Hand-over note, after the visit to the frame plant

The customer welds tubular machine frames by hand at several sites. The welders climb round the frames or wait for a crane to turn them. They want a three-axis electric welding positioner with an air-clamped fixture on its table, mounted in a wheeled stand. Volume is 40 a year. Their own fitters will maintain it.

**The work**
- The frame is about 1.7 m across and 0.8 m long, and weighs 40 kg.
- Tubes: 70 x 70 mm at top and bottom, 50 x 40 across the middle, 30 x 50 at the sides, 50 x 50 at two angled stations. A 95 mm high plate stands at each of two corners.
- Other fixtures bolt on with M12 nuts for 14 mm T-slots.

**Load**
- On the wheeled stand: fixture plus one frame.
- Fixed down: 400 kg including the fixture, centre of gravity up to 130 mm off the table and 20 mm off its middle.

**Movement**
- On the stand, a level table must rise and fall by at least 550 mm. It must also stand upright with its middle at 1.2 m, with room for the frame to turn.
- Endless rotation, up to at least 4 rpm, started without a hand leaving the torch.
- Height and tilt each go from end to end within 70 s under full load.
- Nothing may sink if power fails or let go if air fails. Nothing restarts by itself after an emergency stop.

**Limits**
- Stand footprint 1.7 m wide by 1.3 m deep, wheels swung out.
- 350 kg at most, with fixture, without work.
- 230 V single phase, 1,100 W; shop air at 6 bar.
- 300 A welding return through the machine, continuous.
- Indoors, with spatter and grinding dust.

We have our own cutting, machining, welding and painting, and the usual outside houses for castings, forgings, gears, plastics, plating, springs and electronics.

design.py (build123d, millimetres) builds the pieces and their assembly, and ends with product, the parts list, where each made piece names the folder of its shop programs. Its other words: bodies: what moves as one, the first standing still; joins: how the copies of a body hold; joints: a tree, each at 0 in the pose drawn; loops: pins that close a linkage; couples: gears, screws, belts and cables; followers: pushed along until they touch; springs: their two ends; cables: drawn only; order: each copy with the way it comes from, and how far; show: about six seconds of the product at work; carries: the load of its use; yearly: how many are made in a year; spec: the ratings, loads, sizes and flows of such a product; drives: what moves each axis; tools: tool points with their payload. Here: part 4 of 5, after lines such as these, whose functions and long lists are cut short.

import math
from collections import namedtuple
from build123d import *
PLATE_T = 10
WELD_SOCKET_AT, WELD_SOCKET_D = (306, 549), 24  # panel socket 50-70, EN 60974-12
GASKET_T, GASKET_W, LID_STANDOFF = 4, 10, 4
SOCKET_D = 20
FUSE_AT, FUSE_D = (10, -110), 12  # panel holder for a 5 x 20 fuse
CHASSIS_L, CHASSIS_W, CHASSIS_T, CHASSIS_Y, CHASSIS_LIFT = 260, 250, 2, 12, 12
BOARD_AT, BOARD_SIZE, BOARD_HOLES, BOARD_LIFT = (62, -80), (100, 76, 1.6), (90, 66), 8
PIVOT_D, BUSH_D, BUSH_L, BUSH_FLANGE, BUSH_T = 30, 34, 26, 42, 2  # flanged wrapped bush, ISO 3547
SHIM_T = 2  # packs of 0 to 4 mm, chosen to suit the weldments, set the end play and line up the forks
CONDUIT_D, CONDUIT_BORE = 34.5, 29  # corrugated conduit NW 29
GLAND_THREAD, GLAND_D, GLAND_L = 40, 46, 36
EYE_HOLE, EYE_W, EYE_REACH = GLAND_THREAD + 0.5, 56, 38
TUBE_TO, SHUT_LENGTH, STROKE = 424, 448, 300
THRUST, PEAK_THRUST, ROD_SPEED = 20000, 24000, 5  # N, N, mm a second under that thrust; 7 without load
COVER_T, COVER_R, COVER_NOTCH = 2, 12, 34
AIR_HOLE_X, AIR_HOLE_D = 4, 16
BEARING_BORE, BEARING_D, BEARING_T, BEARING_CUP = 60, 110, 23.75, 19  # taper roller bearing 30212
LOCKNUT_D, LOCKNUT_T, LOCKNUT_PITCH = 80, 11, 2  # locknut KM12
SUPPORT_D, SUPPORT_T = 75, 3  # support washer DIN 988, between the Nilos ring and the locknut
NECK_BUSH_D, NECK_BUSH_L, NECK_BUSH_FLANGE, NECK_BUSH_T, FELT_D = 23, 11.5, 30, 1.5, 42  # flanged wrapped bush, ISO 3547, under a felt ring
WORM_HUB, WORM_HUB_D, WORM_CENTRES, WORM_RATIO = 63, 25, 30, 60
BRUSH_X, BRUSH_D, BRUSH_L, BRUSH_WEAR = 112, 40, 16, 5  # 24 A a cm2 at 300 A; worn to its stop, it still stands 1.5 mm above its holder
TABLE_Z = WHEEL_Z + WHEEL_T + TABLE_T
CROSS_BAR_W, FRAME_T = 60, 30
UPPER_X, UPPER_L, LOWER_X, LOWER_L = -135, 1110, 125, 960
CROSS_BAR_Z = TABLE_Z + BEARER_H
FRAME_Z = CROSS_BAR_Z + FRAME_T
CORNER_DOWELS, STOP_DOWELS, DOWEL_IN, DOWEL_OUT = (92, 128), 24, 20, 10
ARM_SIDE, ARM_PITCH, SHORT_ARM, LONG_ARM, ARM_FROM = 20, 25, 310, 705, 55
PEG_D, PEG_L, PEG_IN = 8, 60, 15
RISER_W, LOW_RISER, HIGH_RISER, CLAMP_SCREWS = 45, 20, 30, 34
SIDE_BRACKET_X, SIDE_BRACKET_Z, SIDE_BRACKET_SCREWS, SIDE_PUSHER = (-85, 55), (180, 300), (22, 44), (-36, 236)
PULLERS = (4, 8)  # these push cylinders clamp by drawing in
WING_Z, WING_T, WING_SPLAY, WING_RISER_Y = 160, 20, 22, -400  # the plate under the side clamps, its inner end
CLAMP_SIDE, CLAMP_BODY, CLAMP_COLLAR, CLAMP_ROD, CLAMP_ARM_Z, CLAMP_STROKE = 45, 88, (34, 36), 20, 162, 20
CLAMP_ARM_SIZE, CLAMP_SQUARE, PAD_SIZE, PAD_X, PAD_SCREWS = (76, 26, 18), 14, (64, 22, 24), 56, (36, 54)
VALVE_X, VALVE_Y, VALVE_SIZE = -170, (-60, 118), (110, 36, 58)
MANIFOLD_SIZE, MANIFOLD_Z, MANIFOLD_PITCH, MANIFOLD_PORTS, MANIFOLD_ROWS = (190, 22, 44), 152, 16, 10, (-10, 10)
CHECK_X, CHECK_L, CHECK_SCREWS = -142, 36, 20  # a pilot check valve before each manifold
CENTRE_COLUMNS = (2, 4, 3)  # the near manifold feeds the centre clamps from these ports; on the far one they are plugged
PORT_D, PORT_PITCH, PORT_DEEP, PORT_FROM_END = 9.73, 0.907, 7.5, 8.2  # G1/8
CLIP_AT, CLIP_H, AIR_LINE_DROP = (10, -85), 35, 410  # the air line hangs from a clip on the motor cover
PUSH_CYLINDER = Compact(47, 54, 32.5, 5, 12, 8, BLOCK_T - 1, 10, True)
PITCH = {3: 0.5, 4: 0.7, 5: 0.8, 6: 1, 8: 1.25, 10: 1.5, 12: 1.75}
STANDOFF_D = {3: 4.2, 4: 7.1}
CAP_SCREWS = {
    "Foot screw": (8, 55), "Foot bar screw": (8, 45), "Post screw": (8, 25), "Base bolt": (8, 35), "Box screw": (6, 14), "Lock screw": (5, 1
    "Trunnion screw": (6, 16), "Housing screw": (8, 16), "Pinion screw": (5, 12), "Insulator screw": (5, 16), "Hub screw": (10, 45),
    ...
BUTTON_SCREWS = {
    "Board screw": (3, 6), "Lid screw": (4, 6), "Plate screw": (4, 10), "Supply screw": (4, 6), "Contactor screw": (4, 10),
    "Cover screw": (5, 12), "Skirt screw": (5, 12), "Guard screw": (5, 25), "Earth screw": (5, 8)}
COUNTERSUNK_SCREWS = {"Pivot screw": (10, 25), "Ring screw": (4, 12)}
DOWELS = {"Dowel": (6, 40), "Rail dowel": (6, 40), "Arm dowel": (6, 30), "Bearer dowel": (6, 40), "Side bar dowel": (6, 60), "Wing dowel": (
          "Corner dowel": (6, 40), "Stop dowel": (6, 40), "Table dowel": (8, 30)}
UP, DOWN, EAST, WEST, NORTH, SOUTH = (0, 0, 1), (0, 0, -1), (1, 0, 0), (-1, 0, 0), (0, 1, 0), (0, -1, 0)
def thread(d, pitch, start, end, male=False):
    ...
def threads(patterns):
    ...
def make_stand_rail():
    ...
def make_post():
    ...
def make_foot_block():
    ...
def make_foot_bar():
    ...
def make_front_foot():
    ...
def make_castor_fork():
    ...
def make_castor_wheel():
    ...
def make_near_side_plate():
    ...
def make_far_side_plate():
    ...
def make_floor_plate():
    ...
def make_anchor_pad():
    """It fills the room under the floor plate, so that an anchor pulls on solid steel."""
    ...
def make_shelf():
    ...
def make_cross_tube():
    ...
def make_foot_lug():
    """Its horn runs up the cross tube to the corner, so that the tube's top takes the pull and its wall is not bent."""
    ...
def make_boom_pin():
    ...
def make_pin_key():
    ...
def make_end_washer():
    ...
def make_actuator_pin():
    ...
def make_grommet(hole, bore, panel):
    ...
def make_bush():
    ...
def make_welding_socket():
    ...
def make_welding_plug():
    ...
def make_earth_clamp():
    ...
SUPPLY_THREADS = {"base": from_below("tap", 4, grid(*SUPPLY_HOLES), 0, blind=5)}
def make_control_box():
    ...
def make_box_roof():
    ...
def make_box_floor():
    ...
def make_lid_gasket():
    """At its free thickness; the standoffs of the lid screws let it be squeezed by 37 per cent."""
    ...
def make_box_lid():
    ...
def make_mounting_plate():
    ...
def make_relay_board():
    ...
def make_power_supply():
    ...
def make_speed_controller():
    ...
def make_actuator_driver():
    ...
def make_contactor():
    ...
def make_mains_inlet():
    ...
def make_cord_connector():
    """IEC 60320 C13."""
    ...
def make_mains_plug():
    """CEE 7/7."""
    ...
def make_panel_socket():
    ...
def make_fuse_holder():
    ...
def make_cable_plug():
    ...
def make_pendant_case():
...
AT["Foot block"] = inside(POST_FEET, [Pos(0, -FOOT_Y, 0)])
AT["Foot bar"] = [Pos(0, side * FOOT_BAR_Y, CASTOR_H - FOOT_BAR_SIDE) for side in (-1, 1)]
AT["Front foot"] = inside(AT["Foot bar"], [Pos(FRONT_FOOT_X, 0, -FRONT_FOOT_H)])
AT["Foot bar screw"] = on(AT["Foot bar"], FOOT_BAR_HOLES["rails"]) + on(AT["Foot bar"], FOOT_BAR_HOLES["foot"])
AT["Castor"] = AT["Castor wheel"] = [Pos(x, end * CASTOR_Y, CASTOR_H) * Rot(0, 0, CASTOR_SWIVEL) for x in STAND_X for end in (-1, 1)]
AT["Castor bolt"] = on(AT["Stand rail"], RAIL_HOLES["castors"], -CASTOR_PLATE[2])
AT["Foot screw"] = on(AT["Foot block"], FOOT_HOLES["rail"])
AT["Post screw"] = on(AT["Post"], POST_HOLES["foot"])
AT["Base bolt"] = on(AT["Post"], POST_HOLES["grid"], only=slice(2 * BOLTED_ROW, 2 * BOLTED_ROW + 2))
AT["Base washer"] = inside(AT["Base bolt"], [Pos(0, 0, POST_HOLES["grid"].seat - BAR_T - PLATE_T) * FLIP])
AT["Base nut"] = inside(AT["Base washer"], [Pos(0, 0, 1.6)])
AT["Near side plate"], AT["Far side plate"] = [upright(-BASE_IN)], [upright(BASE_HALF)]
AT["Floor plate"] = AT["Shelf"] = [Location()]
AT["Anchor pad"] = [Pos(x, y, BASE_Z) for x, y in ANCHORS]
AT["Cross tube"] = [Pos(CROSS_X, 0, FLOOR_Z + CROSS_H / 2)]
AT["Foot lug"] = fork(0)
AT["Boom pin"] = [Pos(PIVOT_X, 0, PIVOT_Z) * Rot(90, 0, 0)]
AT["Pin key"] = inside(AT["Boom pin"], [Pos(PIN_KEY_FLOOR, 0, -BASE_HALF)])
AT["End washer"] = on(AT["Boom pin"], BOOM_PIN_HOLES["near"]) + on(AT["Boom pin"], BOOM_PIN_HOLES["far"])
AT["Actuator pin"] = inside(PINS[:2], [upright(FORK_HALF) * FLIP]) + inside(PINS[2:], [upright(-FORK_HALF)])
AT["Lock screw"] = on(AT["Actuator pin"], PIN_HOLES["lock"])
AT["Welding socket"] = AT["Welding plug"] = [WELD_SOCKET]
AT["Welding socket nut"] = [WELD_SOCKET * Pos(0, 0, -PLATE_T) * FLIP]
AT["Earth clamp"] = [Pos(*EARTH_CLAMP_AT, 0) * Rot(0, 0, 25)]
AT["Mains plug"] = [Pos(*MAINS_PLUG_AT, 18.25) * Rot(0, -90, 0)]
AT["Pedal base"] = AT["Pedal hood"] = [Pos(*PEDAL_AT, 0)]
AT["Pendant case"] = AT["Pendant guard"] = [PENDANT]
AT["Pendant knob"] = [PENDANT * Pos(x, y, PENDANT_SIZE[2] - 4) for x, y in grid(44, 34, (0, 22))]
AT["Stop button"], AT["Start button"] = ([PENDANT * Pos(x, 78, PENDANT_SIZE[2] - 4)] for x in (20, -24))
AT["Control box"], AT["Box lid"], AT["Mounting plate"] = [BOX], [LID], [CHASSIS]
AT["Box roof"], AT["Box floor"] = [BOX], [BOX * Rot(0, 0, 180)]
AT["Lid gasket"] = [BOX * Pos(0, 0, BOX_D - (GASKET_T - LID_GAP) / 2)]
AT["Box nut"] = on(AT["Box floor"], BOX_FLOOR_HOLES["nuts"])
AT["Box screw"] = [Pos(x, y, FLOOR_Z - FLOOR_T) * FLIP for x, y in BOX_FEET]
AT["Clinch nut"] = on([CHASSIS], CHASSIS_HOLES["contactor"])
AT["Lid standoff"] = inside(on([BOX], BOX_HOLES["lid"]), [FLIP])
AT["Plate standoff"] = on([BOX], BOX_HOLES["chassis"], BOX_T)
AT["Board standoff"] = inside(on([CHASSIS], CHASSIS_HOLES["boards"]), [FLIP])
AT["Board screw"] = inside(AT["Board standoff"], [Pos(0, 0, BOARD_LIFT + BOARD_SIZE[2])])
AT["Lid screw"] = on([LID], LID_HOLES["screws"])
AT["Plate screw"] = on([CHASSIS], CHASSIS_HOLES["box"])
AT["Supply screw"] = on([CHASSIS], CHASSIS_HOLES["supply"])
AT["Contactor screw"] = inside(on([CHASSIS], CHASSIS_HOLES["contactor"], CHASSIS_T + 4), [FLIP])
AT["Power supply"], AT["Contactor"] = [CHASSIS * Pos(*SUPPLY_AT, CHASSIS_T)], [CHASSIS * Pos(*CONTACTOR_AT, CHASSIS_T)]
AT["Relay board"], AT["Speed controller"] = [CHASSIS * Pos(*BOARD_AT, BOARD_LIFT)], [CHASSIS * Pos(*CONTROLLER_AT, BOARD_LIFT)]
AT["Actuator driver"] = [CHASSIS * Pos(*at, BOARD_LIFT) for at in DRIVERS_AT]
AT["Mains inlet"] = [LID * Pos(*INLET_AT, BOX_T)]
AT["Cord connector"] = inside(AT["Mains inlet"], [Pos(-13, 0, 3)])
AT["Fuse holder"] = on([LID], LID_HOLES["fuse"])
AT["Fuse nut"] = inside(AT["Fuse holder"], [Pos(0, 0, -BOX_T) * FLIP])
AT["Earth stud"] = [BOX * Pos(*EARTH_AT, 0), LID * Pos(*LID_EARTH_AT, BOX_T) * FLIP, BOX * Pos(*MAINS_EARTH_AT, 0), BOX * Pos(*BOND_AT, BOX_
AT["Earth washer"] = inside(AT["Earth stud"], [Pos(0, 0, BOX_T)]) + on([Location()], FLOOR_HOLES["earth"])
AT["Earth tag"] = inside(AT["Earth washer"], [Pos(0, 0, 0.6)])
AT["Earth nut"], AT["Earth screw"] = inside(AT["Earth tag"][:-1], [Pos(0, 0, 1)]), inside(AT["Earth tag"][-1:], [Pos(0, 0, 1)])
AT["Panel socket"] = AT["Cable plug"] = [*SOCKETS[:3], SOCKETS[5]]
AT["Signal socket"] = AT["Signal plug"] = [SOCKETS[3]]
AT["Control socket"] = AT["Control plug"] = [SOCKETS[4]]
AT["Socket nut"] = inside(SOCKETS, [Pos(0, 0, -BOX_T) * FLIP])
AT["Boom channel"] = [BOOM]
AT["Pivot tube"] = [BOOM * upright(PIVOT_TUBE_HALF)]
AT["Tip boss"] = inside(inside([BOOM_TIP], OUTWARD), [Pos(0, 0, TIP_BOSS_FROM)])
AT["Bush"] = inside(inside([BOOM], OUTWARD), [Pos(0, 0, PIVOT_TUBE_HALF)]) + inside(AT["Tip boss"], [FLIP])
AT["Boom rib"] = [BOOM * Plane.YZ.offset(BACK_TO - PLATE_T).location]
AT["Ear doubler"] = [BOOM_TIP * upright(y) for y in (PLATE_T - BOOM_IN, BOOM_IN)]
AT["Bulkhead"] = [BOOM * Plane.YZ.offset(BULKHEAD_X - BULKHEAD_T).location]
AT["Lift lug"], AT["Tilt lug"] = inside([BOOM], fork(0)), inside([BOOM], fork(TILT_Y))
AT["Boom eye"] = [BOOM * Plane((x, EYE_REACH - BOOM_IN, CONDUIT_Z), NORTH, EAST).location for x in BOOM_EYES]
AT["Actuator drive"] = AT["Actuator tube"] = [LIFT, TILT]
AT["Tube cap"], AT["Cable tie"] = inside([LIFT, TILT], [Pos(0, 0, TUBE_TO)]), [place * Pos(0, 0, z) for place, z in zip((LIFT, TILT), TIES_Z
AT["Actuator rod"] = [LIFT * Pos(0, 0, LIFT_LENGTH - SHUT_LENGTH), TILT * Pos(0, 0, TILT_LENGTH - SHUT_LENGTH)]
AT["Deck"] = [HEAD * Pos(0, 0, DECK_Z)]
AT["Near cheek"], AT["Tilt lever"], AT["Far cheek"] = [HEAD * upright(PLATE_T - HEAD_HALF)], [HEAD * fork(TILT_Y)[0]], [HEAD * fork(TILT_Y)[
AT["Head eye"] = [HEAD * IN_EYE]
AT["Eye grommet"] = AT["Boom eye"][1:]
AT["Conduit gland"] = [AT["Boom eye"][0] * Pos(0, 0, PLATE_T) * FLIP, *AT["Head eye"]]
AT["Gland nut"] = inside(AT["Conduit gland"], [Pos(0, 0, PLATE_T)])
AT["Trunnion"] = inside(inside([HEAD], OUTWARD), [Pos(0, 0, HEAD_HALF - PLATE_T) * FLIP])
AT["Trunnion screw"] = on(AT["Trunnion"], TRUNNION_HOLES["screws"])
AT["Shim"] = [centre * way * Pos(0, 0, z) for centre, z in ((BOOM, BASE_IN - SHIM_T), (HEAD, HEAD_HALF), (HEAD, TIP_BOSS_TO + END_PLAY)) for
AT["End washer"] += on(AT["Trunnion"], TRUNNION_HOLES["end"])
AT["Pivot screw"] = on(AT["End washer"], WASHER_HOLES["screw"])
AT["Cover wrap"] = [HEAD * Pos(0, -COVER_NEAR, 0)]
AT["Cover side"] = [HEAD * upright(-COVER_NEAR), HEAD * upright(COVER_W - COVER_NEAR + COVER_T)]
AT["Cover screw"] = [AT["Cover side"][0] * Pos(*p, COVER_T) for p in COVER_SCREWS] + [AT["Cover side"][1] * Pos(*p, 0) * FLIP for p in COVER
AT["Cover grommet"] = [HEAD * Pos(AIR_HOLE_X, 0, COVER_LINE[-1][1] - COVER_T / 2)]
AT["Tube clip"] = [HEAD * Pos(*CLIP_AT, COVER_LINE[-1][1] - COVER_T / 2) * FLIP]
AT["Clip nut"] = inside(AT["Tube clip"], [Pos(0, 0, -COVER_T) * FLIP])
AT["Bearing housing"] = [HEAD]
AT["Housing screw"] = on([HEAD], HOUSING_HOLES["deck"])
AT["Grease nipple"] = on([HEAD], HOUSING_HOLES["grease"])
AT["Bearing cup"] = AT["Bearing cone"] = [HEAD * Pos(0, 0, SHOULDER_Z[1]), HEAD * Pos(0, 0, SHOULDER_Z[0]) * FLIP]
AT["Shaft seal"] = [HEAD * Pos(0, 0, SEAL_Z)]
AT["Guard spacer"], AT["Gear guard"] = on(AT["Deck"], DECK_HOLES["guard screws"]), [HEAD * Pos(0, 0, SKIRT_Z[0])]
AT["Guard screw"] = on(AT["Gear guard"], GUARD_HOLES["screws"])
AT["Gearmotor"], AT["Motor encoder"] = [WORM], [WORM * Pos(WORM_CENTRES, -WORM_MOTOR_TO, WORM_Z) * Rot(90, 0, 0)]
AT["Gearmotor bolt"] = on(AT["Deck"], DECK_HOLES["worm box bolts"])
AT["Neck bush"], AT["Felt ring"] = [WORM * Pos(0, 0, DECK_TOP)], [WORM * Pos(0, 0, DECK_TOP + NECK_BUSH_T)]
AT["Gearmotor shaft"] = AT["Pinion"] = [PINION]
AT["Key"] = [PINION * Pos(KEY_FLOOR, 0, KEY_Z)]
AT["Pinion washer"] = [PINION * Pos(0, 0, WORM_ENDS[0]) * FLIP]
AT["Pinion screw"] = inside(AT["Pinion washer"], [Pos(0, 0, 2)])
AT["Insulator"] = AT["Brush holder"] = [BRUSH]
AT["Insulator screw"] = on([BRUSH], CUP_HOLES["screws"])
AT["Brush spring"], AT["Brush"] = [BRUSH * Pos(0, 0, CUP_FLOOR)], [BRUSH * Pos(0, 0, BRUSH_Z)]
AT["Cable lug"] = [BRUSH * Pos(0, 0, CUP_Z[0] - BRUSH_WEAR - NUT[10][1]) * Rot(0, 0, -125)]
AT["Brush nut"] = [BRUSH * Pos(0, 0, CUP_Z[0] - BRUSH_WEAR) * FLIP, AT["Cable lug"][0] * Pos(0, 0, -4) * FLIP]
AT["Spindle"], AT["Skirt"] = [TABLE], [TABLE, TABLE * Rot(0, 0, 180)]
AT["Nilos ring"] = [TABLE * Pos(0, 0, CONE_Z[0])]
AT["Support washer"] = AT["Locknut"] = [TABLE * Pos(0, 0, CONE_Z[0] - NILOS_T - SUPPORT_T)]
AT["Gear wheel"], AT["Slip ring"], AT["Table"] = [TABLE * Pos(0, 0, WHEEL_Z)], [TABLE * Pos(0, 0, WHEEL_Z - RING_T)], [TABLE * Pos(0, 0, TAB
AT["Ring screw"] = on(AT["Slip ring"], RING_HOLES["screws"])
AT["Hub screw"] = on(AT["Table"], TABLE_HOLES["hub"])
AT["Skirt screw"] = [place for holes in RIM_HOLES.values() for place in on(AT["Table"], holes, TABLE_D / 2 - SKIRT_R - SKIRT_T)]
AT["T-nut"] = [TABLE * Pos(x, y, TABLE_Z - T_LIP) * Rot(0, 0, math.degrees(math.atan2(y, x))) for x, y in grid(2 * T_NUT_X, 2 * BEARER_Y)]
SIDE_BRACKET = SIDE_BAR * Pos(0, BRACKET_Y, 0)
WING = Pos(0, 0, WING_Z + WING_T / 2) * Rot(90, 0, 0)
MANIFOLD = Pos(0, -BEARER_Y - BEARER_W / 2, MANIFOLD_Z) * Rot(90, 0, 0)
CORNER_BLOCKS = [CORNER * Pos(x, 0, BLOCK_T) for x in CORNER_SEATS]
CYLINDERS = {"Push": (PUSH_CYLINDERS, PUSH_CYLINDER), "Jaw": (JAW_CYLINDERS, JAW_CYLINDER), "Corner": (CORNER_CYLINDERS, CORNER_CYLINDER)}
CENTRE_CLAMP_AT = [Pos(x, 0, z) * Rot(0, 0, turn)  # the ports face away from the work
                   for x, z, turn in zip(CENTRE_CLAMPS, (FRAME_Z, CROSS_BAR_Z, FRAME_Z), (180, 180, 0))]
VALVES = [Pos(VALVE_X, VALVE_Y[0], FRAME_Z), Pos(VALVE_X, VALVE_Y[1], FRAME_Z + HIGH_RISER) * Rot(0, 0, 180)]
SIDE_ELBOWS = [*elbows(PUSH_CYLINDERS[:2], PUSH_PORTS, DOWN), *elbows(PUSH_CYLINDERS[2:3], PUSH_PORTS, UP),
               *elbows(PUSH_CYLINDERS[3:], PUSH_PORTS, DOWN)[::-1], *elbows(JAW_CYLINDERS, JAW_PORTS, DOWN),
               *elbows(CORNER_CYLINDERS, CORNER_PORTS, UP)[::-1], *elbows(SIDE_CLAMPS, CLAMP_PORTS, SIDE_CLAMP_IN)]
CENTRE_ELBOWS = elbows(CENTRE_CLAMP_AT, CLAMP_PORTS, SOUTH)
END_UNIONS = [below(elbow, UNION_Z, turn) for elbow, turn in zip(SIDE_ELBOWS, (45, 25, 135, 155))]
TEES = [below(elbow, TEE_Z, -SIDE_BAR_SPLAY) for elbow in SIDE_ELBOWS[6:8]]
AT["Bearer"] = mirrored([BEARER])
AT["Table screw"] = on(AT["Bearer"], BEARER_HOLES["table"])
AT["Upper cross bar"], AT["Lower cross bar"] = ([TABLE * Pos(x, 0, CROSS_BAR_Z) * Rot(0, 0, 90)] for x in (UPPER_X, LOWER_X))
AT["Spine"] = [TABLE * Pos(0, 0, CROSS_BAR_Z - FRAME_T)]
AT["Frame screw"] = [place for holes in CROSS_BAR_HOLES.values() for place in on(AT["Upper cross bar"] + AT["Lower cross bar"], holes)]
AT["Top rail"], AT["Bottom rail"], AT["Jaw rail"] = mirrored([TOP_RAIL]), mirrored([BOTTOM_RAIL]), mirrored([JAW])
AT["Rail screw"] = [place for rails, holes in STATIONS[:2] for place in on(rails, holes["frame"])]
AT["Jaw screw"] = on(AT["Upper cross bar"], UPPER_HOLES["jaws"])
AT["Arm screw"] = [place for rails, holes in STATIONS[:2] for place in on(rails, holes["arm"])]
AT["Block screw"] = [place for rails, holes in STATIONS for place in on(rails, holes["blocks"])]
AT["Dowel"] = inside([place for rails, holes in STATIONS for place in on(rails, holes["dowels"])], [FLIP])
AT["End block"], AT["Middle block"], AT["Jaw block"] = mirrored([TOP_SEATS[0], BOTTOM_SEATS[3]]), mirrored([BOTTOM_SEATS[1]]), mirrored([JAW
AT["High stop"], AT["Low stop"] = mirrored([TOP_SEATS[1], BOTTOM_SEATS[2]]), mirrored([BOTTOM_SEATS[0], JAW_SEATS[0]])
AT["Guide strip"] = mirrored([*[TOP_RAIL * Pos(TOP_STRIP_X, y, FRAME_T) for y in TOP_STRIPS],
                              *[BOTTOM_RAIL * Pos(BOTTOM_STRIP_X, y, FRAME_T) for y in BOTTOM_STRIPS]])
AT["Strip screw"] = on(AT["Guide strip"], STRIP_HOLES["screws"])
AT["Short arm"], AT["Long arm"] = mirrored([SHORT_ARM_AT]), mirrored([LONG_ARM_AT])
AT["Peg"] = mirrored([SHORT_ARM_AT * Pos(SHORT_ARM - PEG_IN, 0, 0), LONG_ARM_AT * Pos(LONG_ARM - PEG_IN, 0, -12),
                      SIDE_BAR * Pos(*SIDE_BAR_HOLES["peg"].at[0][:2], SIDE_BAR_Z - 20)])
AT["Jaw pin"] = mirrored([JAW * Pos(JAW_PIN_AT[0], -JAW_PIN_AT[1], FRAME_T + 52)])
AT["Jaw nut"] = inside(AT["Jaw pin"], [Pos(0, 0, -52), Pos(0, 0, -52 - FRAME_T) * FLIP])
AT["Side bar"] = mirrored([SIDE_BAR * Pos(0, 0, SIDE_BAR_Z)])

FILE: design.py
AT["Side bar screw"] = on(AT["Side bar"], SIDE_BAR_HOLES["frame"])
AT["Low riser"] = mirrored([*[SIDE_BAR * Pos(x, 0, FRAME_Z) for x in SIDE_BAR_SEATS],
                            Pos(LOWER_X, WING_RISER_Y, WING_Z + WING_T), SIDE_CLAMPS[1] * Pos(0, 0, -LOW_RISER)])
AT["High riser"] = inside([TABLE], [CENTRE_CLAMP_AT[0] * Pos(0, 0, -HIGH_RISER), CENTRE_CLAMP_AT[2] * Pos(0, 0, -HIGH_RISER),
                                    Pos(VALVE_X + sum(VALVE_SCREWS) / 2, VALVE_Y[1], FRAME_Z)])
AT["Side bracket"] = mirrored([SIDE_BRACKET])
AT["Bracket screw"] = mirrored(on([SIDE_BRACKET], SIDE_BRACKET_HOLES["bar"]))
AT["Wing plate"], AT["Corner plate"] = mirrored([WING]), mirrored([CORNER])
AT["Corner stop"], AT["Corner bracket"] = mirrored(CORNER_BLOCKS[:1]), mirrored(CORNER_BLOCKS[1:])
AT["Corner screw"] = on(AT["Corner plate"], CORNER_PLATE_HOLES["blocks"])
AT["Wing bolt"] = mirrored(on([WING], WING_HOLES["frame"]))
AT["Wing screw"] = mirrored([place for name in ("outer clamp", "corner", "bracket") for place in on([WING], WING_HOLES[name])])
AT["Riser screw"] = mirrored(on([WING], WING_HOLES["inner clamp"]))
AT["Centre screw"] = on(AT["Spine"], SPINE_HOLES["clamps"], only=slice(2, 4))
AT["Long centre screw"] = on(AT["Spine"], SPINE_HOLES["clamps"], only=slice(0, 2)) + on(AT["Spine"], SPINE_HOLES["clamps"], only=slice(4, 6))
for name, (places, cylinder) in CYLINDERS.items():
    AT[f"{name} cylinder"] = mirrored(places)
    AT[f"{name} rod"] = inside(AT[f"{name} cylinder"], [nose(cylinder)])
    AT[f"{name} cylinder screw"] = on(AT[f"{name} cylinder"], fixing(cylinder))
for k in PULLERS:
    AT["Push rod"][k - 1] *= Pos(0, 0, -PUSH_CYLINDER.stroke)
AT["Side jaw"] = mirrored([SIDE_BAR * Pos(SIDE_PUSHER[0], 0, 0) * Rot(0, 0, 90)])
AT["Side jaw screw"] = on(AT["Side jaw"], SIDE_JAW_HOLES["screw"])
AT["Rail dowel"] = on(AT["Upper cross bar"], UPPER_HOLES["rail dowels"], DOWEL_IN) + on(AT["Lower cross bar"], LOWER_HOLES["rail dowels"], DOWEL_IN)
AT["Arm dowel"] = on(AT["Short arm"] + AT["Long arm"], arm_holes(SHORT_ARM)["dowels"], ARM_SIDE)
AT["Bearer dowel"], AT["Table dowel"] = on(AT["Bearer"], BEARER_HOLES["dowels"], DOWEL_IN), inside([TABLE], [Pos(x, y, TABLE_Z - DOWEL_OUT) for x, y in TABLE_DOWEL_AT])
AT["Side bar dowel"] = (on(AT["Upper cross bar"], UPPER_HOLES["side bar dowels"], DOWEL_IN)
                        + on(AT["Lower cross bar"], LOWER_HOLES["side bar dowels"], DOWEL_IN))
AT["Wing dowel"] = on(AT["Lower cross bar"], LOWER_HOLES["wing dowels"], FRAME_Z - WING_Z)
AT["Corner dowel"] = mirrored(inside(on([WING], WING_HOLES["corner dowels"]), [FLIP]))
AT["Stop dowel"] = inside(on(AT["Corner plate"], CORNER_PLATE_HOLES["stop dowels"]), [FLIP])
AT["Swing clamp"] = AT["Swing rod"] = mirrored(SIDE_CLAMPS) + inside([TABLE], CENTRE_CLAMP_AT)
AT["Clamp arm"] = inside(mirrored(SIDE_CLAMPS) + [TABLE * Pos(place.position) * Rot(0, 0, -90) for place in CENTRE_CLAMP_AT], [Pos(0, 0, CLAMP_ARM_Z)])
AT["Clamp washer"] = inside(AT["Clamp arm"], [Pos(0, 0, CLAMP_ARM_SIZE[2])])
AT["Clamp screw"] = inside(AT["Clamp washer"], [Pos(0, 0, 4)])
AT["Clamp pad"] = inside(AT["Clamp arm"][:4], [Pos(-PAD_X, 0, -PAD_SIZE[2])])
AT["Pad screw"] = on(AT["Clamp arm"][:4], CLAMP_ARM_HOLES["pad"])
AT["Centre pad"] = inside(AT["Clamp arm"][4:], [Pos(-PAD_SCREWS[1], 0, 0)])
AT["Centre pad screw"] = on(AT["Clamp arm"][4:], CLAMP_ARM_HOLES["pad"], only=slice(1, 2))
AT["Air elbow"] = mirrored(SIDE_ELBOWS) + inside([TABLE], CENTRE_ELBOWS)
AT["Tube elbow"], AT["Tube tee"] = mirrored(END_UNIONS), mirrored(TEES)
AT["Hand valve"] = inside([TABLE], VALVES)
AT["Valve lever"] = inside(AT["Hand valve"], [Pos(-sum(VALVE_SCREWS) / 2, 0, VALVE_SIZE[2])])
AT["Silencer"] = inside(AT["Hand valve"], [Pos(x, VALVE_SIZE[1] / 2, VALVE_SIZE[2] - 14) * Rot(-90, 0, 0) for x in (-17, 17)])
AT["Valve screw"], AT["Long valve screw"] = ([TABLE * Pos(VALVE_X + x, y, valve.position.Z + VALVE_SIZE[2]) for x in VALVE_SCREWS]
                                             for y, valve in zip(VALVE_Y, VALVES))
AT["Manifold"] = mirrored([MANIFOLD])
AT["Manifold screw"] = inside(AT["Manifold"], [Pos(x, 0, MANIFOLD_SIZE[1]) for x in MANIFOLD_SCREWS])
AT["Check valve"] = mirrored([MANIFOLD * Pos(CHECK_X, 0, 0)])
AT["Check valve screw"] = on(AT["Check valve"], CHECK_HOLES["fixing"])
AT["Blanking plug"] = inside(AT["Manifold"][1:], [Pos(MANIFOLD_OUTLETS[k], y, MANIFOLD_SIZE[1] + 8) for k in CENTRE_COLUMNS for y in MANIFOLD_ROWS])
AT["Air swivel"] = AT["Swivel inlet"] = [TABLE * Pos(0, 0, CROSS_BAR_Z - FRAME_T) * FLIP * Rot(0, 0, 90)]
AT["Air coupling"] = [Pos((AT["Tube clip"][0] * Pos(0, 0, CLIP_H)).position) * Pos(0, 0, -AIR_LINE_DROP)]


def placed(name, piece):
    return [place * piece for place in AT[name]]


if __name__ == "__main__":
    assembly = Compound(children=[
        *placed("Stand rail", make_stand_rail()),  # Stand rail
        *placed("Post", make_post()),  # Post
        *placed("Foot block", make_foot_block()),  # Foot block
        *placed("Foot bar", make_foot_bar()),  # Foot bar
        *placed("Front foot", make_front_foot()),  # Front foot
        *placed("Foot bar screw", make_cap_screw(*CAP_SCREWS["Foot bar screw"])),  # Foot bar screw
        *placed("Castor", make_castor_fork()),  # Castor
        *placed("Castor wheel", make_castor_wheel()),  # Castor wheel
        *placed("Castor bolt", make_hex_bolt(8, 20)),  # Castor bolt
        *placed("Foot screw", make_cap_screw(*CAP_SCREWS["Foot screw"])),  # Foot screw
        *placed("Post screw", make_cap_screw(*CAP_SCREWS["Post screw"])),  # Post screw
        *placed("Base bolt", make_cap_screw(*CAP_SCREWS["Base bolt"])),  # Base bolt
        *placed("Base washer", make_ring(8.4, 16, 1.6)),  # Base washer
        *placed("Base nut", make_base_nut()),  # Base nut
        *placed("Near side plate", make_near_side_plate()),  # Near side plate
        *placed("Far side plate", make_far_side_plate()),  # Far side plate
        *placed("Floor plate", make_floor_plate()),  # Floor plate
        *placed("Anchor pad", make_anchor_pad()),  # Anchor pad
        *placed("Shelf", make_shelf()),  # Shelf
        *placed("Cross tube", make_cross_tube()),  # Cross tube
        *placed("Foot lug", make_foot_lug()),  # Foot lug
        *placed("Boom pin", make_boom_pin()),  # Boom pin
        *placed("Pin key", make_pin_key()),  # Pin key
        *placed("End washer", make_end_washer()),  # End washer
        *placed("Pivot screw", make_countersunk_screw(*COUNTERSUNK_SCREWS["Pivot screw"])),  # Pivot screw
        *placed("Actuator pin", make_actuator_pin()),  # Actuator pin
        *placed("Lock screw", make_cap_screw(*CAP_SCREWS["Lock screw"])),  # Lock screw
        *placed("Welding socket", make_welding_socket()),  # Welding socket
        *placed("Welding plug", make_welding_plug()),  # Welding plug
        *placed("Welding socket nut", make_nut(WELD_SOCKET_D, 32, 7)),  # Welding socket nut
        *placed("Earth clamp", make_earth_clamp()),  # Earth clamp
        *placed("Mains plug", make_mains_plug()),  # Mains plug
        *placed("Pedal base", make_pedal_base()),  # Pedal base
        *placed("Pedal hood", make_pedal_hood()),  # Pedal hood
        *placed("Pendant case", make_pendant_case()),  # Pendant case
        *placed("Pendant guard", make_pendant_guard()),  # Pendant guard
        *placed("Pendant knob", make_selector_knob()),  # Pendant knob
        *placed("Stop button", make_stop_button()),  # Stop button
        *placed("Start button", make_start_button()),  # Start button
        *placed("Control box", make_control_box()),  # Control box
        *placed("Box roof", make_box_roof()),  # Box roof
        *placed("Box floor", make_box_floor()),  # Box floor
        *placed("Lid gasket", make_lid_gasket()),  # Lid gasket
        *placed("Box lid", make_box_lid()),  # Box lid
        *placed("Mounting plate", make_mounting_plate()),  # Mounting plate
        *placed("Box nut", make_clinch_nut(6)),  # Box nut
        *placed("Box screw", make_cap_screw(*CAP_SCREWS["Box screw"])),  # Box screw
        *placed("Clinch nut", make_clinch_nut(4)),  # Clinch nut
        *placed("Plate standoff", make_ring(4, STANDOFF_D[4], CHASSIS_LIFT)),  # Plate standoff
        *placed("Lid standoff", make_ring(4, STANDOFF_D[4], LID_STANDOFF)),  # Lid standoff
        *placed("Board standoff", make_ring(3, STANDOFF_D[3], BOARD_LIFT)),  # Board standoff
        *placed("Board screw", make_button_screw(*BUTTON_SCREWS["Board screw"])),  # Board screw
        *placed("Lid screw", make_button_screw(*BUTTON_SCREWS["Lid screw"])),  # Lid screw
        *placed("Plate screw", make_button_screw(*BUTTON_SCREWS["Plate screw"])),  # Plate screw
        *placed("Supply screw", make_button_screw(*BUTTON_SCREWS["Supply screw"])),  # Supply screw
        *placed("Contactor screw", make_button_screw(*BUTTON_SCREWS["Contactor screw"])),  # Contactor screw
        *placed("Power supply", make_power_supply()),  # Power supply
        *placed("Contactor", make_contactor()),  # Contactor
        *placed("Relay board", make_relay_board()),  # Relay board
        *placed("Speed controller", make_speed_controller()),  # Speed controller
        *placed("Actuator driver", make_actuator_driver()),  # Actuator driver
        *placed("Mains inlet", make_mains_inlet()),  # Mains inlet
        *placed("Cord connector", make_cord_connector()),  # Cord connector
        *placed("Fuse holder", make_fuse_holder()),  # Fuse holder
        *placed("Fuse nut", make_nut(FUSE_D, 14, 4)),  # Fuse nut
        *placed("Earth stud", make_dowel(5, 16)),  # Earth stud
        *placed("Earth tag", make_ring(5.3, 10, 1)),  # Earth tag
        *placed("Earth washer", make_ring(5.3, 10, 0.6)),  # Earth washer
        *placed("Earth nut", make_nut(5)),  # Earth nut
        *placed("Earth screw", make_button_screw(*BUTTON_SCREWS["Earth screw"])),  # Earth screw
        *placed("Panel socket", make_panel_socket()),  # Panel socket
        *placed("Cable plug", make_cable_plug()),  # Cable plug
        *placed("Signal socket", make_panel_socket()),  # Signal socket
        *placed("Signal plug", make_cable_plug()),  # Signal plug
        *placed("Control socket", make_panel_socket()),  # Control socket
        *placed("Control plug", make_cable_plug()),  # Control plug
        *placed("Socket nut", make_nut(SOCKET_D, 24, 4)),  # Socket nut
        *placed("Boom channel", make_boom_channel()),  # Boom channel
        *placed("Pivot tube", make_pivot_tube()),  # Pivot tube
        *placed("Tip boss", make_tip_boss()),  # Tip boss
        *placed("Bush", make_bush()),  # Bush
        *placed("Boom rib", make_boom_rib()),  # Boom rib
        *placed("Ear doubler", make_ear_doubler()),  # Ear doubler
        *placed("Bulkhead", make_bulkhead()),  # Bulkhead
        *placed("Lift lug", make_lift_lug()),  # Lift lug
        *placed("Tilt lug", make_tilt_lug()),  # Tilt lug
        *placed("Boom eye", make_conduit_eye()),  # Boom eye
        *placed("Actuator drive", make_actuator_drive()),  # Actuator drive
        *placed("Actuator tube", make_actuator_tube()),  # Actuator tube
        *placed("Tube cap", make_tube_cap()),  # Tube cap
        *placed("Cable tie", make_cable_tie()),  # Cable tie
        *placed("Actuator rod", make_actuator_rod()),  # Actuator rod
        *placed("Deck", make_deck()),  # Deck
        *placed("Near cheek", make_near_cheek()),  # Near cheek
        *placed("Tilt lever", make_tilt_lever()),  # Tilt lever
        *placed("Far cheek", make_far_cheek()),  # Far cheek

        *placed("Head eye", make_conduit_eye()),  # Head eye
        *placed("Eye grommet", make_grommet(EYE_HOLE, CONDUIT_D + 0.4, PLATE_T)),  # Eye grommet
        *placed("Conduit gland", make_conduit_gland()),  # Conduit gland
        *placed("Gland nut", make_nut(GLAND_THREAD, GLAND_D, 6)),  # Gland nut
        *placed("Trunnion", make_trunnion()),  # Trunnion
        *placed("Trunnion screw", make_cap_screw(*CAP_SCREWS["Trunnion screw"])),  # Trunnion screw
        *placed("Shim", make_ring(PIVOT_D + 0.1, BUSH_FLANGE, SHIM_T)),  # Shim
        *placed("Cover wrap", make_cover_wrap()),  # Cover wrap
        *placed("Cover side", make_cover_side()),  # Cover side
        *placed("Cover screw", make_button_screw(*BUTTON_SCREWS["Cover screw"])),  # Cover screw
        *placed("Cover grommet", make_grommet(AIR_HOLE_D, 11, COVER_T)),  # Cover grommet
        *placed("Tube clip", make_tube_clip()),  # Tube clip
        *placed("Clip nut", make_nut(5)),  # Clip nut
        *placed("Bearing housing", make_bearing_housing()),  # Bearing housing
        *placed("Housing screw", make_cap_screw(*CAP_SCREWS["Housing screw"])),  # Housing screw
        *placed("Grease nipple", make_grease_nipple()),  # Grease nipple
        *placed("Bearing cup", make_bearing_cup()),  # Bearing cup
        *placed("Bearing cone", make_bearing_cone()),  # Bearing cone
        *placed("Shaft seal", make_shaft_seal()),  # Shaft seal
        *placed("Guard spacer", make_ring(5.3, 10, GUARD_LIFT)),  # Guard spacer
        *placed("Gear guard", make_gear_guard()),  # Gear guard
        *placed("Guard screw", make_button_screw(*BUTTON_SCREWS["Guard screw"])),  # Guard screw
        *placed("Gearmotor", make_gearmotor()),  # Gearmotor
        *placed("Motor encoder", make_motor_encoder()),  # Motor encoder
        *placed("Gearmotor bolt", make_hex_bolt(6, 20)),  # Gearmotor bolt
        *placed("Neck bush", make_neck_bush()),  # Neck bush
        *placed("Felt ring", make_felt_ring()),  # Felt ring
        *placed("Gearmotor shaft", make_gearmotor_shaft()),  # Gearmotor shaft
        *placed("Pinion", make_pinion()),  # Pinion
        *placed("Key", make_key()),  # Key
        *placed("Pinion washer", make_ring(5.3, 20, 2)),  # Pinion washer
        *placed("Pinion screw", make_cap_screw(*CAP_SCREWS["Pinion screw"])),  # Pinion screw
        *placed("Insulator", make_insulator()),  # Insulator
        *placed("Brush holder", make_brush_holder()),  # Brush holder
        *placed("Insulator screw", make_cap_screw(*CAP_SCREWS["Insulator screw"])),  # Insulator screw
        *placed("Brush spring", make_brush_spring()),  # Brush spring
        *placed("Brush", make_brush()),  # Brush
        *placed("Cable lug", make_cable_lug()),  # Cable lug
        *placed("Brush nut", make_nut(10)),  # Brush nut
        *placed("Spindle", make_spindle()),  # Spindle
        *placed("Skirt", make_skirt()),  # Skirt
        *placed("Nilos ring", make_nilos_ring()),  # Nilos ring
        *placed("Support washer", make_ring(BEARING_BORE + 0.1, SUPPORT_D, SUPPORT_T)),  # Support washer
        *placed("Locknut", make_locknut()),  # Locknut
        *placed("Gear wheel", make_gear_wheel()),  # Gear wheel
        *placed("Slip ring", make_slip_ring()),  # Slip ring
        *placed("Table", make_table()),  # Table
        *placed("Ring screw", make_countersunk_screw(*COUNTERSUNK_SCREWS["Ring screw"])),  # Ring screw
        *placed("Hub screw", make_cap_screw(*CAP_SCREWS["Hub screw"])),  # Hub screw
        *placed("Skirt screw", make_button_screw(*BUTTON_SCREWS["Skirt screw"])),  # Skirt screw
        *placed("T-nut", make_t_nut()),  # T-nut
        *placed("Bearer", make_bearer()),  # Bearer
        *placed("Table screw", make_cap_screw(*CAP_SCREWS["Table screw"])),  # Table screw
        *placed("Upper cross bar", make_upper_cross_bar()),  # Upper cross bar
        *placed("Lower cross bar", make_lower_cross_bar()),  # Lower cross bar
        *placed("Spine", make_spine()),  # Spine
        *placed("Frame screw", make_cap_screw(*CAP_SCREWS["Frame screw"])),  # Frame screw
        *placed("Top rail", make_top_rail()),  # Top rail
        *placed("Bottom rail", make_bottom_rail()),  # Bottom rail
        *placed("Jaw rail", make_jaw_rail()),  # Jaw rail
        *placed("Rail screw", make_cap_screw(*CAP_SCREWS["Rail screw"])),  # Rail screw
        *placed("Jaw screw", make_cap_screw(*CAP_SCREWS["Jaw screw"])),  # Jaw screw
        *placed("Arm screw", make_cap_screw(*CAP_SCREWS["Arm screw"])),  # Arm screw
        *placed("Block screw", make_cap_screw(*CAP_SCREWS["Block screw"])),  # Block screw
        *placed("Dowel", make_dowel(*DOWELS["Dowel"])),  # Dowel
        *placed("Rail dowel", make_dowel(*DOWELS["Rail dowel"])),  # Rail dowel
        *placed("Arm dowel", make_dowel(*DOWELS["Arm dowel"])),  # Arm dowel
        *placed("Bearer dowel", make_dowel(*DOWELS["Bearer dowel"])),  # Bearer dowel
        *placed("Side bar dowel", make_dowel(*DOWELS["Side bar dowel"])),  # Side bar dowel
        *placed("Wing dowel", make_dowel(*DOWELS["Wing dowel"])),  # Wing dowel
        *placed("Corner dowel", make_dowel(*DOWELS["Corner dowel"])),  # Corner dowel
        *placed("Stop dowel", make_dowel(*DOWELS["Stop dowel"])),  # Stop dowel
        *placed("Table dowel", make_dowel(*DOWELS["Table dowel"])),  # Table dowel
        *placed("End block", make_end_block()),  # End block
        *placed("Middle block", make_middle_block()),  # Middle block
        *placed("Jaw block", make_jaw_block()),  # Jaw block
        *placed("High stop", make_high_stop()),  # High stop
        *placed("Low stop", make_low_stop()),  # Low stop
        *placed("Guide strip", make_guide_strip()),  # Guide strip
        *placed("Strip screw", make_cap_screw(*CAP_SCREWS["Strip screw"])),  # Strip screw
        *placed("Short arm", make_short_arm()),  # Short arm
        *placed("Long arm", make_long_arm()),  # Long arm
        *placed("Peg", make_dowel(PEG_D, PEG_L)),  # Peg
        *placed("Jaw pin", make_threaded_rod(8, 100)),  # Jaw pin
        *placed("Jaw nut", make_nut(8)),  # Jaw nut
        *placed("Side bar", make_side_bar()),  # Side bar
        *placed("Side bar screw", make_cap_screw(*CAP_SCREWS["Side bar screw"])),  # Side bar screw
        *placed("Low riser", make_low_riser()),  # Low riser
        *placed("High riser", make_high_riser()),  # High riser
        *placed("Side bracket", make_side_bracket()),  # Side bracket
        *placed("Bracket screw", make_cap_screw(*CAP_SCREWS["Bracket screw"])),  # Bracket screw
        *placed("Wing plate", make_wing_plate()),  # Wing plate
        *placed("Corner plate", make_corner_plate()),  # Corner plate
        *placed("Corner stop", make_corner_stop()),  # Corner stop
        *placed("Corner bracket", make_corner_bracket()),  # Corner bracket
        *placed("Corner screw", make_cap_screw(*CAP_SCREWS["Corner screw"])),  # Corner screw
        *placed("Wing bolt", make_cap_screw(*CAP_SCREWS["Wing bolt"])),  # Wing bolt
        *placed("Wing screw", make_cap_screw(*CAP_SCREWS["Wing screw"])),  # Wing screw
        *placed("Riser screw", make_cap_screw(*CAP_SCREWS["Riser screw"])),  # Riser screw
        *placed("Centre screw", make_cap_screw(*CAP_SCREWS["Centre screw"])),  # Centre screw
        *placed("Long centre screw", make_cap_screw(*CAP_SCREWS["Long centre screw"])),  # Long centre screw
        *placed("Push cylinder", make_push_cylinder()),  # Push cylinder
        *placed("Push rod", make_push_rod()),  # Push rod
        *placed("Push cylinder screw", make_cap_screw(*CAP_SCREWS["Push cylinder screw"])),  # Push cylinder screw
        *placed("Side jaw", make_side_jaw()),  # Side jaw
        *placed("Side jaw screw", make_cap_screw(*CAP_SCREWS["Side jaw screw"])),  # Side jaw screw
        *placed("Jaw cylinder", make_jaw_cylinder()),  # Jaw cylinder
        *placed("Jaw rod", make_jaw_rod()),  # Jaw rod
        *placed("Jaw cylinder screw", make_cap_screw(*CAP_SCREWS["Jaw cylinder screw"])),  # Jaw cylinder screw
        *placed("Corner cylinder", make_corner_cylinder()),  # Corner cylinder
        *placed("Corner rod", make_corner_rod()),  # Corner rod
        *placed("Corner cylinder screw", make_cap_screw(*CAP_SCREWS["Corner cylinder screw"])),  # Corner cylinder screw
        *placed("Swing clamp", make_swing_clamp()),  # Swing clamp
        *placed("Swing rod", make_swing_rod()),  # Swing rod
        *placed("Clamp arm", make_clamp_arm()),  # Clamp arm
        *placed("Clamp washer", make_ring(8.4, 21, 4)),  # Clamp washer
        *placed("Clamp screw", make_cap_screw(*CAP_SCREWS["Clamp screw"])),  # Clamp screw
        *placed("Clamp pad", make_clamp_pad()),  # Clamp pad
        *placed("Pad screw", make_cap_screw(*CAP_SCREWS["Pad screw"])),  # Pad screw
        *placed("Centre pad", make_centre_pad()),  # Centre pad
        *placed("Centre pad screw", make_cap_screw(*CAP_SCREWS["Centre pad screw"])),  # Centre pad screw
        *placed("Air elbow", make_air_elbow()),  # Air elbow
        *placed("Tube elbow", make_tube_elbow()),  # Tube elbow
        *placed("Tube tee", make_tube_tee()),  # Tube tee
        *placed("Hand valve", make_hand_valve()),  # Hand valve
        *placed("Valve lever", make_valve_lever()),  # Valve lever
        *placed("Silencer", make_silencer()),  # Silencer
        *placed("Valve screw", make_cap_screw(*CAP_SCREWS["Valve screw"])),  # Valve screw
        *placed("Long valve screw", make_cap_screw(*CAP_SCREWS["Long valve screw"])),  # Long valve screw
        *placed("Manifold", make_manifold()),  # Manifold
        *placed("Manifold screw", make_cap_screw(*CAP_SCREWS["Manifold screw"])),  # Manifold screw
        *placed("Check valve", make_check_valve()),  # Check valve
        *placed("Check valve screw", make_cap_screw(*CAP_SCREWS["Check valve screw"])),  # Check valve screw
        *placed("Blanking plug", make_blanking_plug()),  # Blanking plug
        *placed("Air swivel", make_air_swivel()),  # Air swivel
        *placed("Swivel inlet", make_swivel_inlet()),  # Swivel inlet
        *placed("Air coupling", make_air_coupling()),  # Air coupling
    ])


# ================================================================ the product
def copies(names):
    """Every copy of these pieces; a name with its number stands for that copy alone."""
    return [copy for name in names.split(", ") for copy in ([f"{name}-{k + 1}" for k in range(len(AT[name]))] if name in AT else [name])]


def place_of(copy):
    name, _, number = copy.rpartition("-")
    return AT[name][int(number) - 1]


def point(place, at=(0, 0, 0)):
    return [round(v, 3) for v in (place * Pos(at)).position]


def heading(place, way=UP):
    return [round(v, 5) + 0 for v in ((place * Pos(way)).position - place.position).normalized()]


def put(names, way=UP, travel=150, frame=None, then=None):
    """Steps that bring these copies in from this way of their own, or of that frame: one step for each direction. then."""
    steps = {}
    for copy in copies(names):
        steps.setdefault(tuple(heading(frame or place_of(copy), way)), []).append(copy)
    if then:
        return [{"put": together, "path": [[travel * v for v in along], then]} for along, together in steps.items()]
    return [{"put": together, "from": list(along), "travel": travel} for along, together in steps.items()]


def seated(name, copy, holes):
    """The copies of a piece that sit in these holes of that copy."""
    seats = [mouth.position for mouth in on([place_of(copy)], holes)]
    return ", ".join(c for c in copies(name) if any((place_of(c).position - seat).length < 0.01 for seat in seats))


def put_units(names, way=UP, travel=150):
    """The parts of a bought unit go in together."""
    return [{"put": list(unit), "from": heading(place_of(unit[0]), way), "travel": travel} for unit in zip(*map(copies, names.split(", ")))]


def group(name, steps, way, travel, frame=Location(), then=None):
    along = heading(frame, way)
    move = {"path": [[travel * v for v in along], then]} if then else {"from": along, "travel": travel}
    return [{"group": name, "steps": steps}, {"put": [f"@{name}"], **move}]


def joins(how, names, to):
    """Each of these copies is joined to each of those."""
    return [[a, b, how] for a in copies(names) for b in copies(to)]


def pressed(name, holders):
    """Each copy of a piece is pressed into the one of these that has the nearest hole for it."""
    seats = [(mouth.position, copy) for holder, holes in holders.items() for copy in copies(holder) for mouth in on([place_of(copy)], holes)]
    return [[copy, min(seats, key=lambda seat: (seat[0] - place_of(copy).position).length)[1], "press"] for copy in copies(name)]


def made(names, material, finish):
    return {name: {"folder": name.lower().replace(" ", "_"), "material": material, "finish": finish} for name in names.split(", ")}


def standard(names, size, finish="zinc steel"):
    return {name: {"bought": size, "finish": finish} for name in names.split(", ")}


def bought(what, parts, **more):
    """A unit as sold. parts: name: (material, finish, grams, its threads if it has any)."""
    return {name: {"bought": what, "material": part[0], "finish": part[1], "grams": part[2], **({"threads": part[3]} if part[3:] else {}), **more}
            for name, part in parts.items()}


def along_z(d, pitch, start, end, male=False):
    return [thread(d, pitch, (0, 0, start), (0, 0, end), male)]


def connector_pair(socket, plug, poles):
    shell = along_z(SOCKET_D, 1, 0, -16, True) + along_z(18, 1, 2, 13, True)
    return {**bought(f"sealed circular panel socket M20 x 1, {poles}", {socket: ("zinc", "chrome", 18, shell)}),
            **bought(f"sealed circular cable plug, {poles}, keyed", {plug: ("zinc", BLACK_PLASTIC, 30, along_z(18, 1, 3, 13))})}


def cylinder_unit(name, bore, body, rod):
    cylinder = CYLINDERS[name][1]
    return bought(f"short-stroke air cylinder {bore} x {cylinder.stroke}, ISO 21287, ports G1/8, rod standing out {cylinder.out}", {
        f"{name} cylinder": ("aluminium 6063-T6", "aluminium", body, port_threads(ports(cylinder.side, cylinder.length))),
        f"{name} rod": ("stainless steel 304", "stainless steel", rod, threads(rod_thread(cylinder)))})


BLACK, RED, GREY, BLACK_PLASTIC, RED_PLASTIC, BLACKENED = "black paint", "#a8201a paint", "#c9c9c0 paint", "black plastic", "#b3231c plastic", "blackened steel"
FIXTURE_BARS = "Bearer, Upper cross bar, Lower cross bar, Spine, Top rail, Bottom rail, Jaw rail, Side bar, Short arm, Long arm"
FIXTURE_BLOCKS = ("End block, Middle block, Jaw block, High stop, Low stop, Guide strip, Low riser, High riser, Side bracket, Wing plate, "
                  "Corner plate, Corner stop, Corner bracket, Clamp arm, Clamp pad, Centre pad")
PIECES = {
    **made(f"Stand rail, Post, Foot block, Foot bar, Front foot, {FIXTURE_BARS}, {FIXTURE_BLOCKS}", "aluminium 6061-T6", "aluminium"),
    **made("Near side plate, Far side plate, Cross tube, Foot lug, Deck, Near cheek, Far cheek, Tilt lever", "structural steel S355", BLACK),
    **made("Floor plate", "mild steel S235", "steel"),
    **made("Shelf, Anchor pad", "mild steel S235", BLACK),
    **made("Side jaw", "structural steel S355", "zinc steel"),
    **made("Boom channel, Pivot tube, Tip boss, Boom rib, Ear doubler, Bulkhead, Lift lug, Tilt lug", "structural steel S355", RED),
    **{name: {"folder": "conduit_eye", "material": "structural steel S355", "finish": finish} for name, finish in (("Boom eye", RED), ("Head eye", BLACK))},
    **made("Cover wrap, Cover side, Skirt, Gear guard", "steel DC01", BLACK),
    **made("Control box, Box roof, Box floor, Box lid", "steel DC01", GREY),
    **made("Lid gasket", "foam", "black rubber"),
    **made("Mounting plate", "galvanised steel DX51D", "zinc steel"),
    **made("Boom pin, Actuator pin, Trunnion", "alloy steel 42CrMo4", "steel"),
    **made("End washer", "free-cutting steel 11SMnPb30", "zinc steel"),
    **made("Bearing housing, Spindle, Gear wheel, Pinion, Table", "steel C45", "steel"),
    **made("Slip ring", "copper", "copper"),
    **made("Brush holder", "brass C360", "brass"),
    **made("Insulator", "phenolic laminate", "#6b3f1d plastic"),
    **made("Brush spring", "stainless steel 304", "stainless steel"),
    **made("Relay board", "FR4", "green plastic"),
    **{name: {"bought": f"{norm} M{d}x{length}", "finish": BLACKENED}
       for norm, screws in (("ISO4762", CAP_SCREWS), ("ISO7380", BUTTON_SCREWS), ("ISO10642", COUNTERSUNK_SCREWS)) for name, (d, length) in screws.items()},
    **standard("Cover screw", "ISO7380 M5x12"), **standard("Earth screw", "ISO7380 M5x8"),
    **standard("Pivot screw", "ISO10642 M10x25"), **standard("Jaw pin", "ROD M8x100"),
    **standard("Castor bolt", "ISO4017 M8x20"), **standard("Gearmotor bolt", "ISO4017 M6x20"),
    **standard("Base washer", "ISO7089 M8"), **standard("Base nut", "ISO7040 M8"), **standard("Jaw nut", "ISO4032 M8"),
    **standard("Earth nut, Clip nut", "ISO4032 M5"), **standard("Brush nut", "ISO4032 M10", "brass"), **standard("Earth stud", "STUD M5x16"),
    **standard("Box nut", "CLINCH M6"), **standard("Clinch nut", "CLINCH M4"),
    **standard("Plate standoff", "STANDOFF M4x12"), **standard("Board standoff", "STANDOFF M3x8"), **standard("Lid standoff", "STANDOFF M4x4"),
    **{name: {"bought": f"ISO2338 {d}x{length}", "finish": "steel"} for name, (d, length) in DOWELS.items()}, **standard("Peg", "ISO2338 8x60", "steel"),
    **bought("swivel castor with brake, plate 100 x 85, polyurethane wheel 100 x 32, 250 kg",
             {"Castor": ("mild steel S235", "zinc steel", 720), "Castor wheel": ("PA6", "#6e2f1c plastic", 200)}),
    **bought("open rubber grommet, hole 16, sheet 2", {"Cover grommet": ("rubber", "black rubber", 1)}),
    **bought("rubber bush for conduit NW 29, hole 40.5, plate 10", {"Eye grommet": ("rubber", "black rubber", 6)}),
    **bought("straight conduit fitting NW 29, M40 x 1.5, with cable grip",
             {"Conduit gland": ("PA6", BLACK_PLASTIC, 45, along_z(GLAND_THREAD, 1.5, 0, PLATE_T + 9, True))}),
    **bought("gland nut M40 x 1.5", {"Gland nut": ("PA6", BLACK_PLASTIC, 4, along_z(GLAND_THREAD, 1.5, 0, 6))}),
    **bought(f"pack of shim rings DIN 988, 30 x 42 x {SHIM_T}", {"Shim": ("steel C45", "steel", 10.6)}),
    **bought(f"support washer DIN 988, 60 x {SUPPORT_D} x {SUPPORT_T}", {"Support washer": ("steel C45", "steel", 37)}),
    **bought("grease nipple M6, DIN 71412 A", {"Grease nipple": ("mild steel S235", "zinc steel", 3, along_z(6, PITCH[6], 0, -5.5, True))}),
    **bought("mains cord connector IEC C13, 10 A", {"Cord connector": ("PVC", BLACK_PLASTIC, 30)}),
    **bought("earthed mains plug 250 V 16 A", {"Mains plug": ("PVC", BLACK_PLASTIC, 45)}),
    **bought("flanged composite bush 30 x 34 x 26, flange 42", {"Bush": ("mild steel S235", "bronze", 46)}),
    **bought("flanged composite bush 20 x 23 x 11.5, flange 30", {"Neck bush": ("mild steel S235", "bronze", 12)}),
    **bought(f"felt ring 20 x {FELT_D} x 14", {"Felt ring": ("felt", "grey felt", 3)}),
    **bought("welding cable connector 50-70, 400 A at 60% duty, panel socket with twist-lock plug", {
        "Welding socket": ("PA6", BLACK_PLASTIC, 120, along_z(WELD_SOCKET_D, 1.5, -7, -28, True) + along_z(13, 4, 7, -18)),
        "Welding plug": ("rubber", "black rubber", 150, along_z(13, 4, 7, -15, True))}),
    **bought("panel nut M24 x 1.5", {"Welding socket nut": ("PA6", BLACK_PLASTIC, 4, along_z(WELD_SOCKET_D, 1.5, 0, 7))}),
    **bought("screw-type welding earth clamp 400 A", {"Earth clamp": ("brass CW617N", "brass", 700)}),
    **bought("foot switch with guard hood, 24 V 3 A", {"Pedal base": ("aluminium A380", BLACK, 900), "Pedal hood": ("aluminium A380", RED, 700)}),
    **bought("hand control 24 V with two spring-return selectors, direction switch, speed knob, start button and emergency stop", {
        "Pendant case": ("ABS", "#3c3c3c plastic", 600), "Pendant guard": ("TPE", BLACK_PLASTIC, 150),
        "Pendant knob": ("ABS", BLACK_PLASTIC, 15), "Stop button": ("ABS", RED_PLASTIC, 40), "Start button": ("ABS", "green plastic", 15)}),

    **bought("fanless switching power supply 24 V 1000 W, 42 A", {"Power supply": ("aluminium 5052-H32", "aluminium", 1740, threads(SUPPLY_THREADS))}),
    **bought("mini contactor, three poles linked for 50 A, auxiliary make contact, coil 24 V DC with suppressor", {"Contactor": ("PA6", "grey plastic", 250)}),
    **bought("four-quadrant speed controller module 24 V 20 A, with encoder input and current limit", {"Speed controller": ("FR4", "green plastic", 65)}),
    **bought("H-bridge motor driver module 24 V 20 A, with ramps and a settable current trip", {"Actuator driver": ("FR4", "green plastic", 70)}),
    **bought("snap-in mains inlet C14 with switch, fuse T 8 A and sealing kit, 250 V 10 A", {"Mains inlet": ("PA6", BLACK_PLASTIC, 30)}),
    **bought("sealed panel fuse holder 5 x 20 with fuse F 2 A", {"Fuse holder": ("PA6", BLACK_PLASTIC, 7, along_z(FUSE_D, 1, 0, -12, True))}),
    **bought("panel nut M12 x 1", {"Fuse nut": ("PA6", BLACK_PLASTIC, 0.3, along_z(FUSE_D, 1, 0, 4))}),
    **bought("ring terminal M5", {"Earth tag": ("brass C260", "brass", 0.5)}),
    **bought("toothed lock washer DIN 6798 A 5.3", {"Earth washer": ("spring steel", "zinc steel", 0.3)}),
    **bought(f"spacer sleeve 5.3 x 10 x {GUARD_LIFT}", {"Guard spacer": ("mild steel S235", "zinc steel", 6.2)}),
    # A motor has four poles, two to a lead. The encoder's five and the hand control's twelve lie in the same shell, and fit no other socket.
    **connector_pair("Panel socket", "Cable plug", "4 poles of 10 A"),
    **connector_pair("Signal socket", "Signal plug", "5 poles of 5 A"),
    **connector_pair("Control socket", "Control plug", "12 poles of 5 A"),
    **bought("panel nut M20 x 1", {"Socket nut": ("brass C360", "chrome", 6, along_z(SOCKET_D, 1, 0, 4))}),
    **bought(f"electric linear actuator 24 V 10 A, {THRUST} N, {ROD_SPEED} mm/s, stroke {STROKE}, metal case, steel eyes, load brake, settable end switches", {
        "Actuator drive": ("aluminium A380", BLACK, 5000), "Actuator tube": ("aluminium 6063-T6", "aluminium", 900),
        "Tube cap": ("PA6", BLACK_PLASTIC, 30), "Actuator rod": ("stainless steel 304", "chrome", 1000)}),
    **bought("cable tie 4.8 x 300", {"Cable tie": ("PA6", BLACK_PLASTIC, 1.6)}, flexible=True),
    **bought("taper roller bearing 30212, 60 x 110 x 23.75",
             {"Bearing cup": ("bearing steel 100Cr6", "steel", 290), "Bearing cone": ("bearing steel 100Cr6", "steel", 590)}),
    **bought("shaft seal 80 x 110 x 10, NBR", {"Shaft seal": ("rubber NBR", "black rubber", 70)}),
    **bought("Nilos ring 30212 AV", {"Nilos ring": ("steel DC01", "zinc steel", 17)}),
    **bought("bearing locknut KM12, M60 x 2, self-locking", {"Locknut": ("steel C45", "steel", 170, along_z(BEARING_BORE, LOCKNUT_PITCH, 0, -LOCKNUT_T))}),
    **bought(f"worm gear motor 24 V 150 W, 3000 rpm, size 030, {WORM_RATIO}:1, self-locking, hollow shaft 14, tapped flange, encoder", {
        "Gearmotor": ("aluminium A380", "#4d5a66 paint", 3800, threads(WORM_HOLES)), "Gearmotor shaft": ("steel C45", "steel", 150),
        "Motor encoder": ("PA6", BLACK_PLASTIC, 35)}),
    **bought("parallel key DIN 6885 A 5 x 5 x 40", {"Key": ("steel C45", "steel", 7.6)}),
    **bought("parallel key DIN 6885 B 6 x 6 x 10", {"Pin key": ("steel C45", "steel", 2.8)}),
    **bought("mudguard washer 5.3 x 20 x 2", {"Pinion washer": ("mild steel S235", "zinc steel", 4.6)}),
    **bought("heavy washer DIN 7349, 8.4 x 21 x 4", {"Clamp washer": ("steel C45", "zinc steel", 9.1)}),
    **bought(f"copper-graphite earthing brush {BRUSH_D} x {BRUSH_L} with tinned back, 300 A", {"Brush": ("copper", "#5a3a2a paint", 112)}),
    **bought("tubular cable lug 70 mm2, M10", {"Cable lug": ("copper", "zinc steel", 30)}),
    **bought("T-slot nut DIN 508, 14 x M12", {"T-nut": ("steel C45", BLACKENED, 35, along_z(12, PITCH[12], 8, -8))}),
    **cylinder_unit("Push", 32, 261, 38), **cylinder_unit("Jaw", 50, 520, 80), **cylinder_unit("Corner", 40, 391, 52),
    **bought("swing clamp air cylinder 32 x 20, 90 degrees, square 14, ports G1/8", {
        "Swing clamp": ("aluminium 6063-T6", "aluminium", 520, threads(CLAMP_THREADS) + port_threads(CLAMP_PORTS)),
        "Swing rod": ("steel C45", "chrome", 260, threads(CLAMP_ROD_THREADS))}),
    **bought("push-in elbow G1/8 for 6 mm tube", {"Air elbow": ("brass C360", "chrome", 14, along_z(PORT_D, PORT_PITCH, 0, -6, True))}),
    **bought("push-in elbow connector for 6 mm tube", {"Tube elbow": ("brass C360", "chrome", 16)}),
    **bought("push-in tee connector for 6 mm tube", {"Tube tee": ("brass C360", "chrome", 22)}),
    **bought("pilot-operated check valve with bleed button, push-in ports for 6 mm tube", {"Check valve": ("aluminium 6061-T6", "aluminium", 100)}),
    **bought("hand lever air valve 5/2, detented, with push-in ports and silencers", {
        "Hand valve": ("aluminium 6061-T6", "aluminium", 450), "Valve lever": ("PA6", BLACK_PLASTIC, 40), "Silencer": ("HDPE", BLACK_PLASTIC, 4)}),
    **bought("air manifold, two galleries of ten push-in ports for 6 mm tube", {"Manifold": ("aluminium 6061-T6", "aluminium", 350)}),
    **bought("push-in blanking plug for 6 mm tube", {"Blanking plug": ("PA6", BLACK_PLASTIC, 1)}),
    **bought("rotary air union for 6 mm tube, two outlets, stud M10", {
        "Air swivel": ("brass C360", "chrome", 58, along_z(10, PITCH[10], 0, -10, True)), "Swivel inlet": ("brass C360", "chrome", 12)}),
    **bought(f"stand-off clip for 6 mm tube, {CLIP_H} high, stud M5", {"Tube clip": ("mild steel S235", BLACKENED, 18, along_z(5, PITCH[5], 0, -10, True))}),
    **bought("air quick-coupling plug for 6 mm tube", {"Air coupling": ("brass C360", "chrome", 35)})}

BOOM_PARTS = ("Boom channel, Pivot tube, Tip boss, Bush, Boom rib, Ear doubler, Bulkhead, Lift lug, Tilt lug, Boom eye, Eye grommet, "
              "Conduit gland-1, Gland nut-1, Actuator pin-2, Lock screw-2, Actuator pin-3, Lock screw-3")
HEAD_PARTS = ("Deck, Near cheek, Far cheek, Tilt lever, Head eye, Trunnion, Trunnion screw, Actuator pin-4, Lock screw-4, Cover wrap, "
              "Shim-3, Shim-4, Shim-5, Shim-6, End washer-3, End washer-4, Pivot screw-3, Pivot screw-4, Conduit gland-2, Gland nut-2, "
              "Cover side, Cover screw, Cover grommet, Tube clip, Clip nut, Bearing housing, Housing screw, Grease nipple, Bearing cup, Shaft seal, "
              "Guard spacer, Gear guard, Guard screw, Gearmotor, Motor encoder, Gearmotor bolt, Neck bush, Felt ring, Insulator, Insulator screw, Brush spring")
NAMES = list(AT)
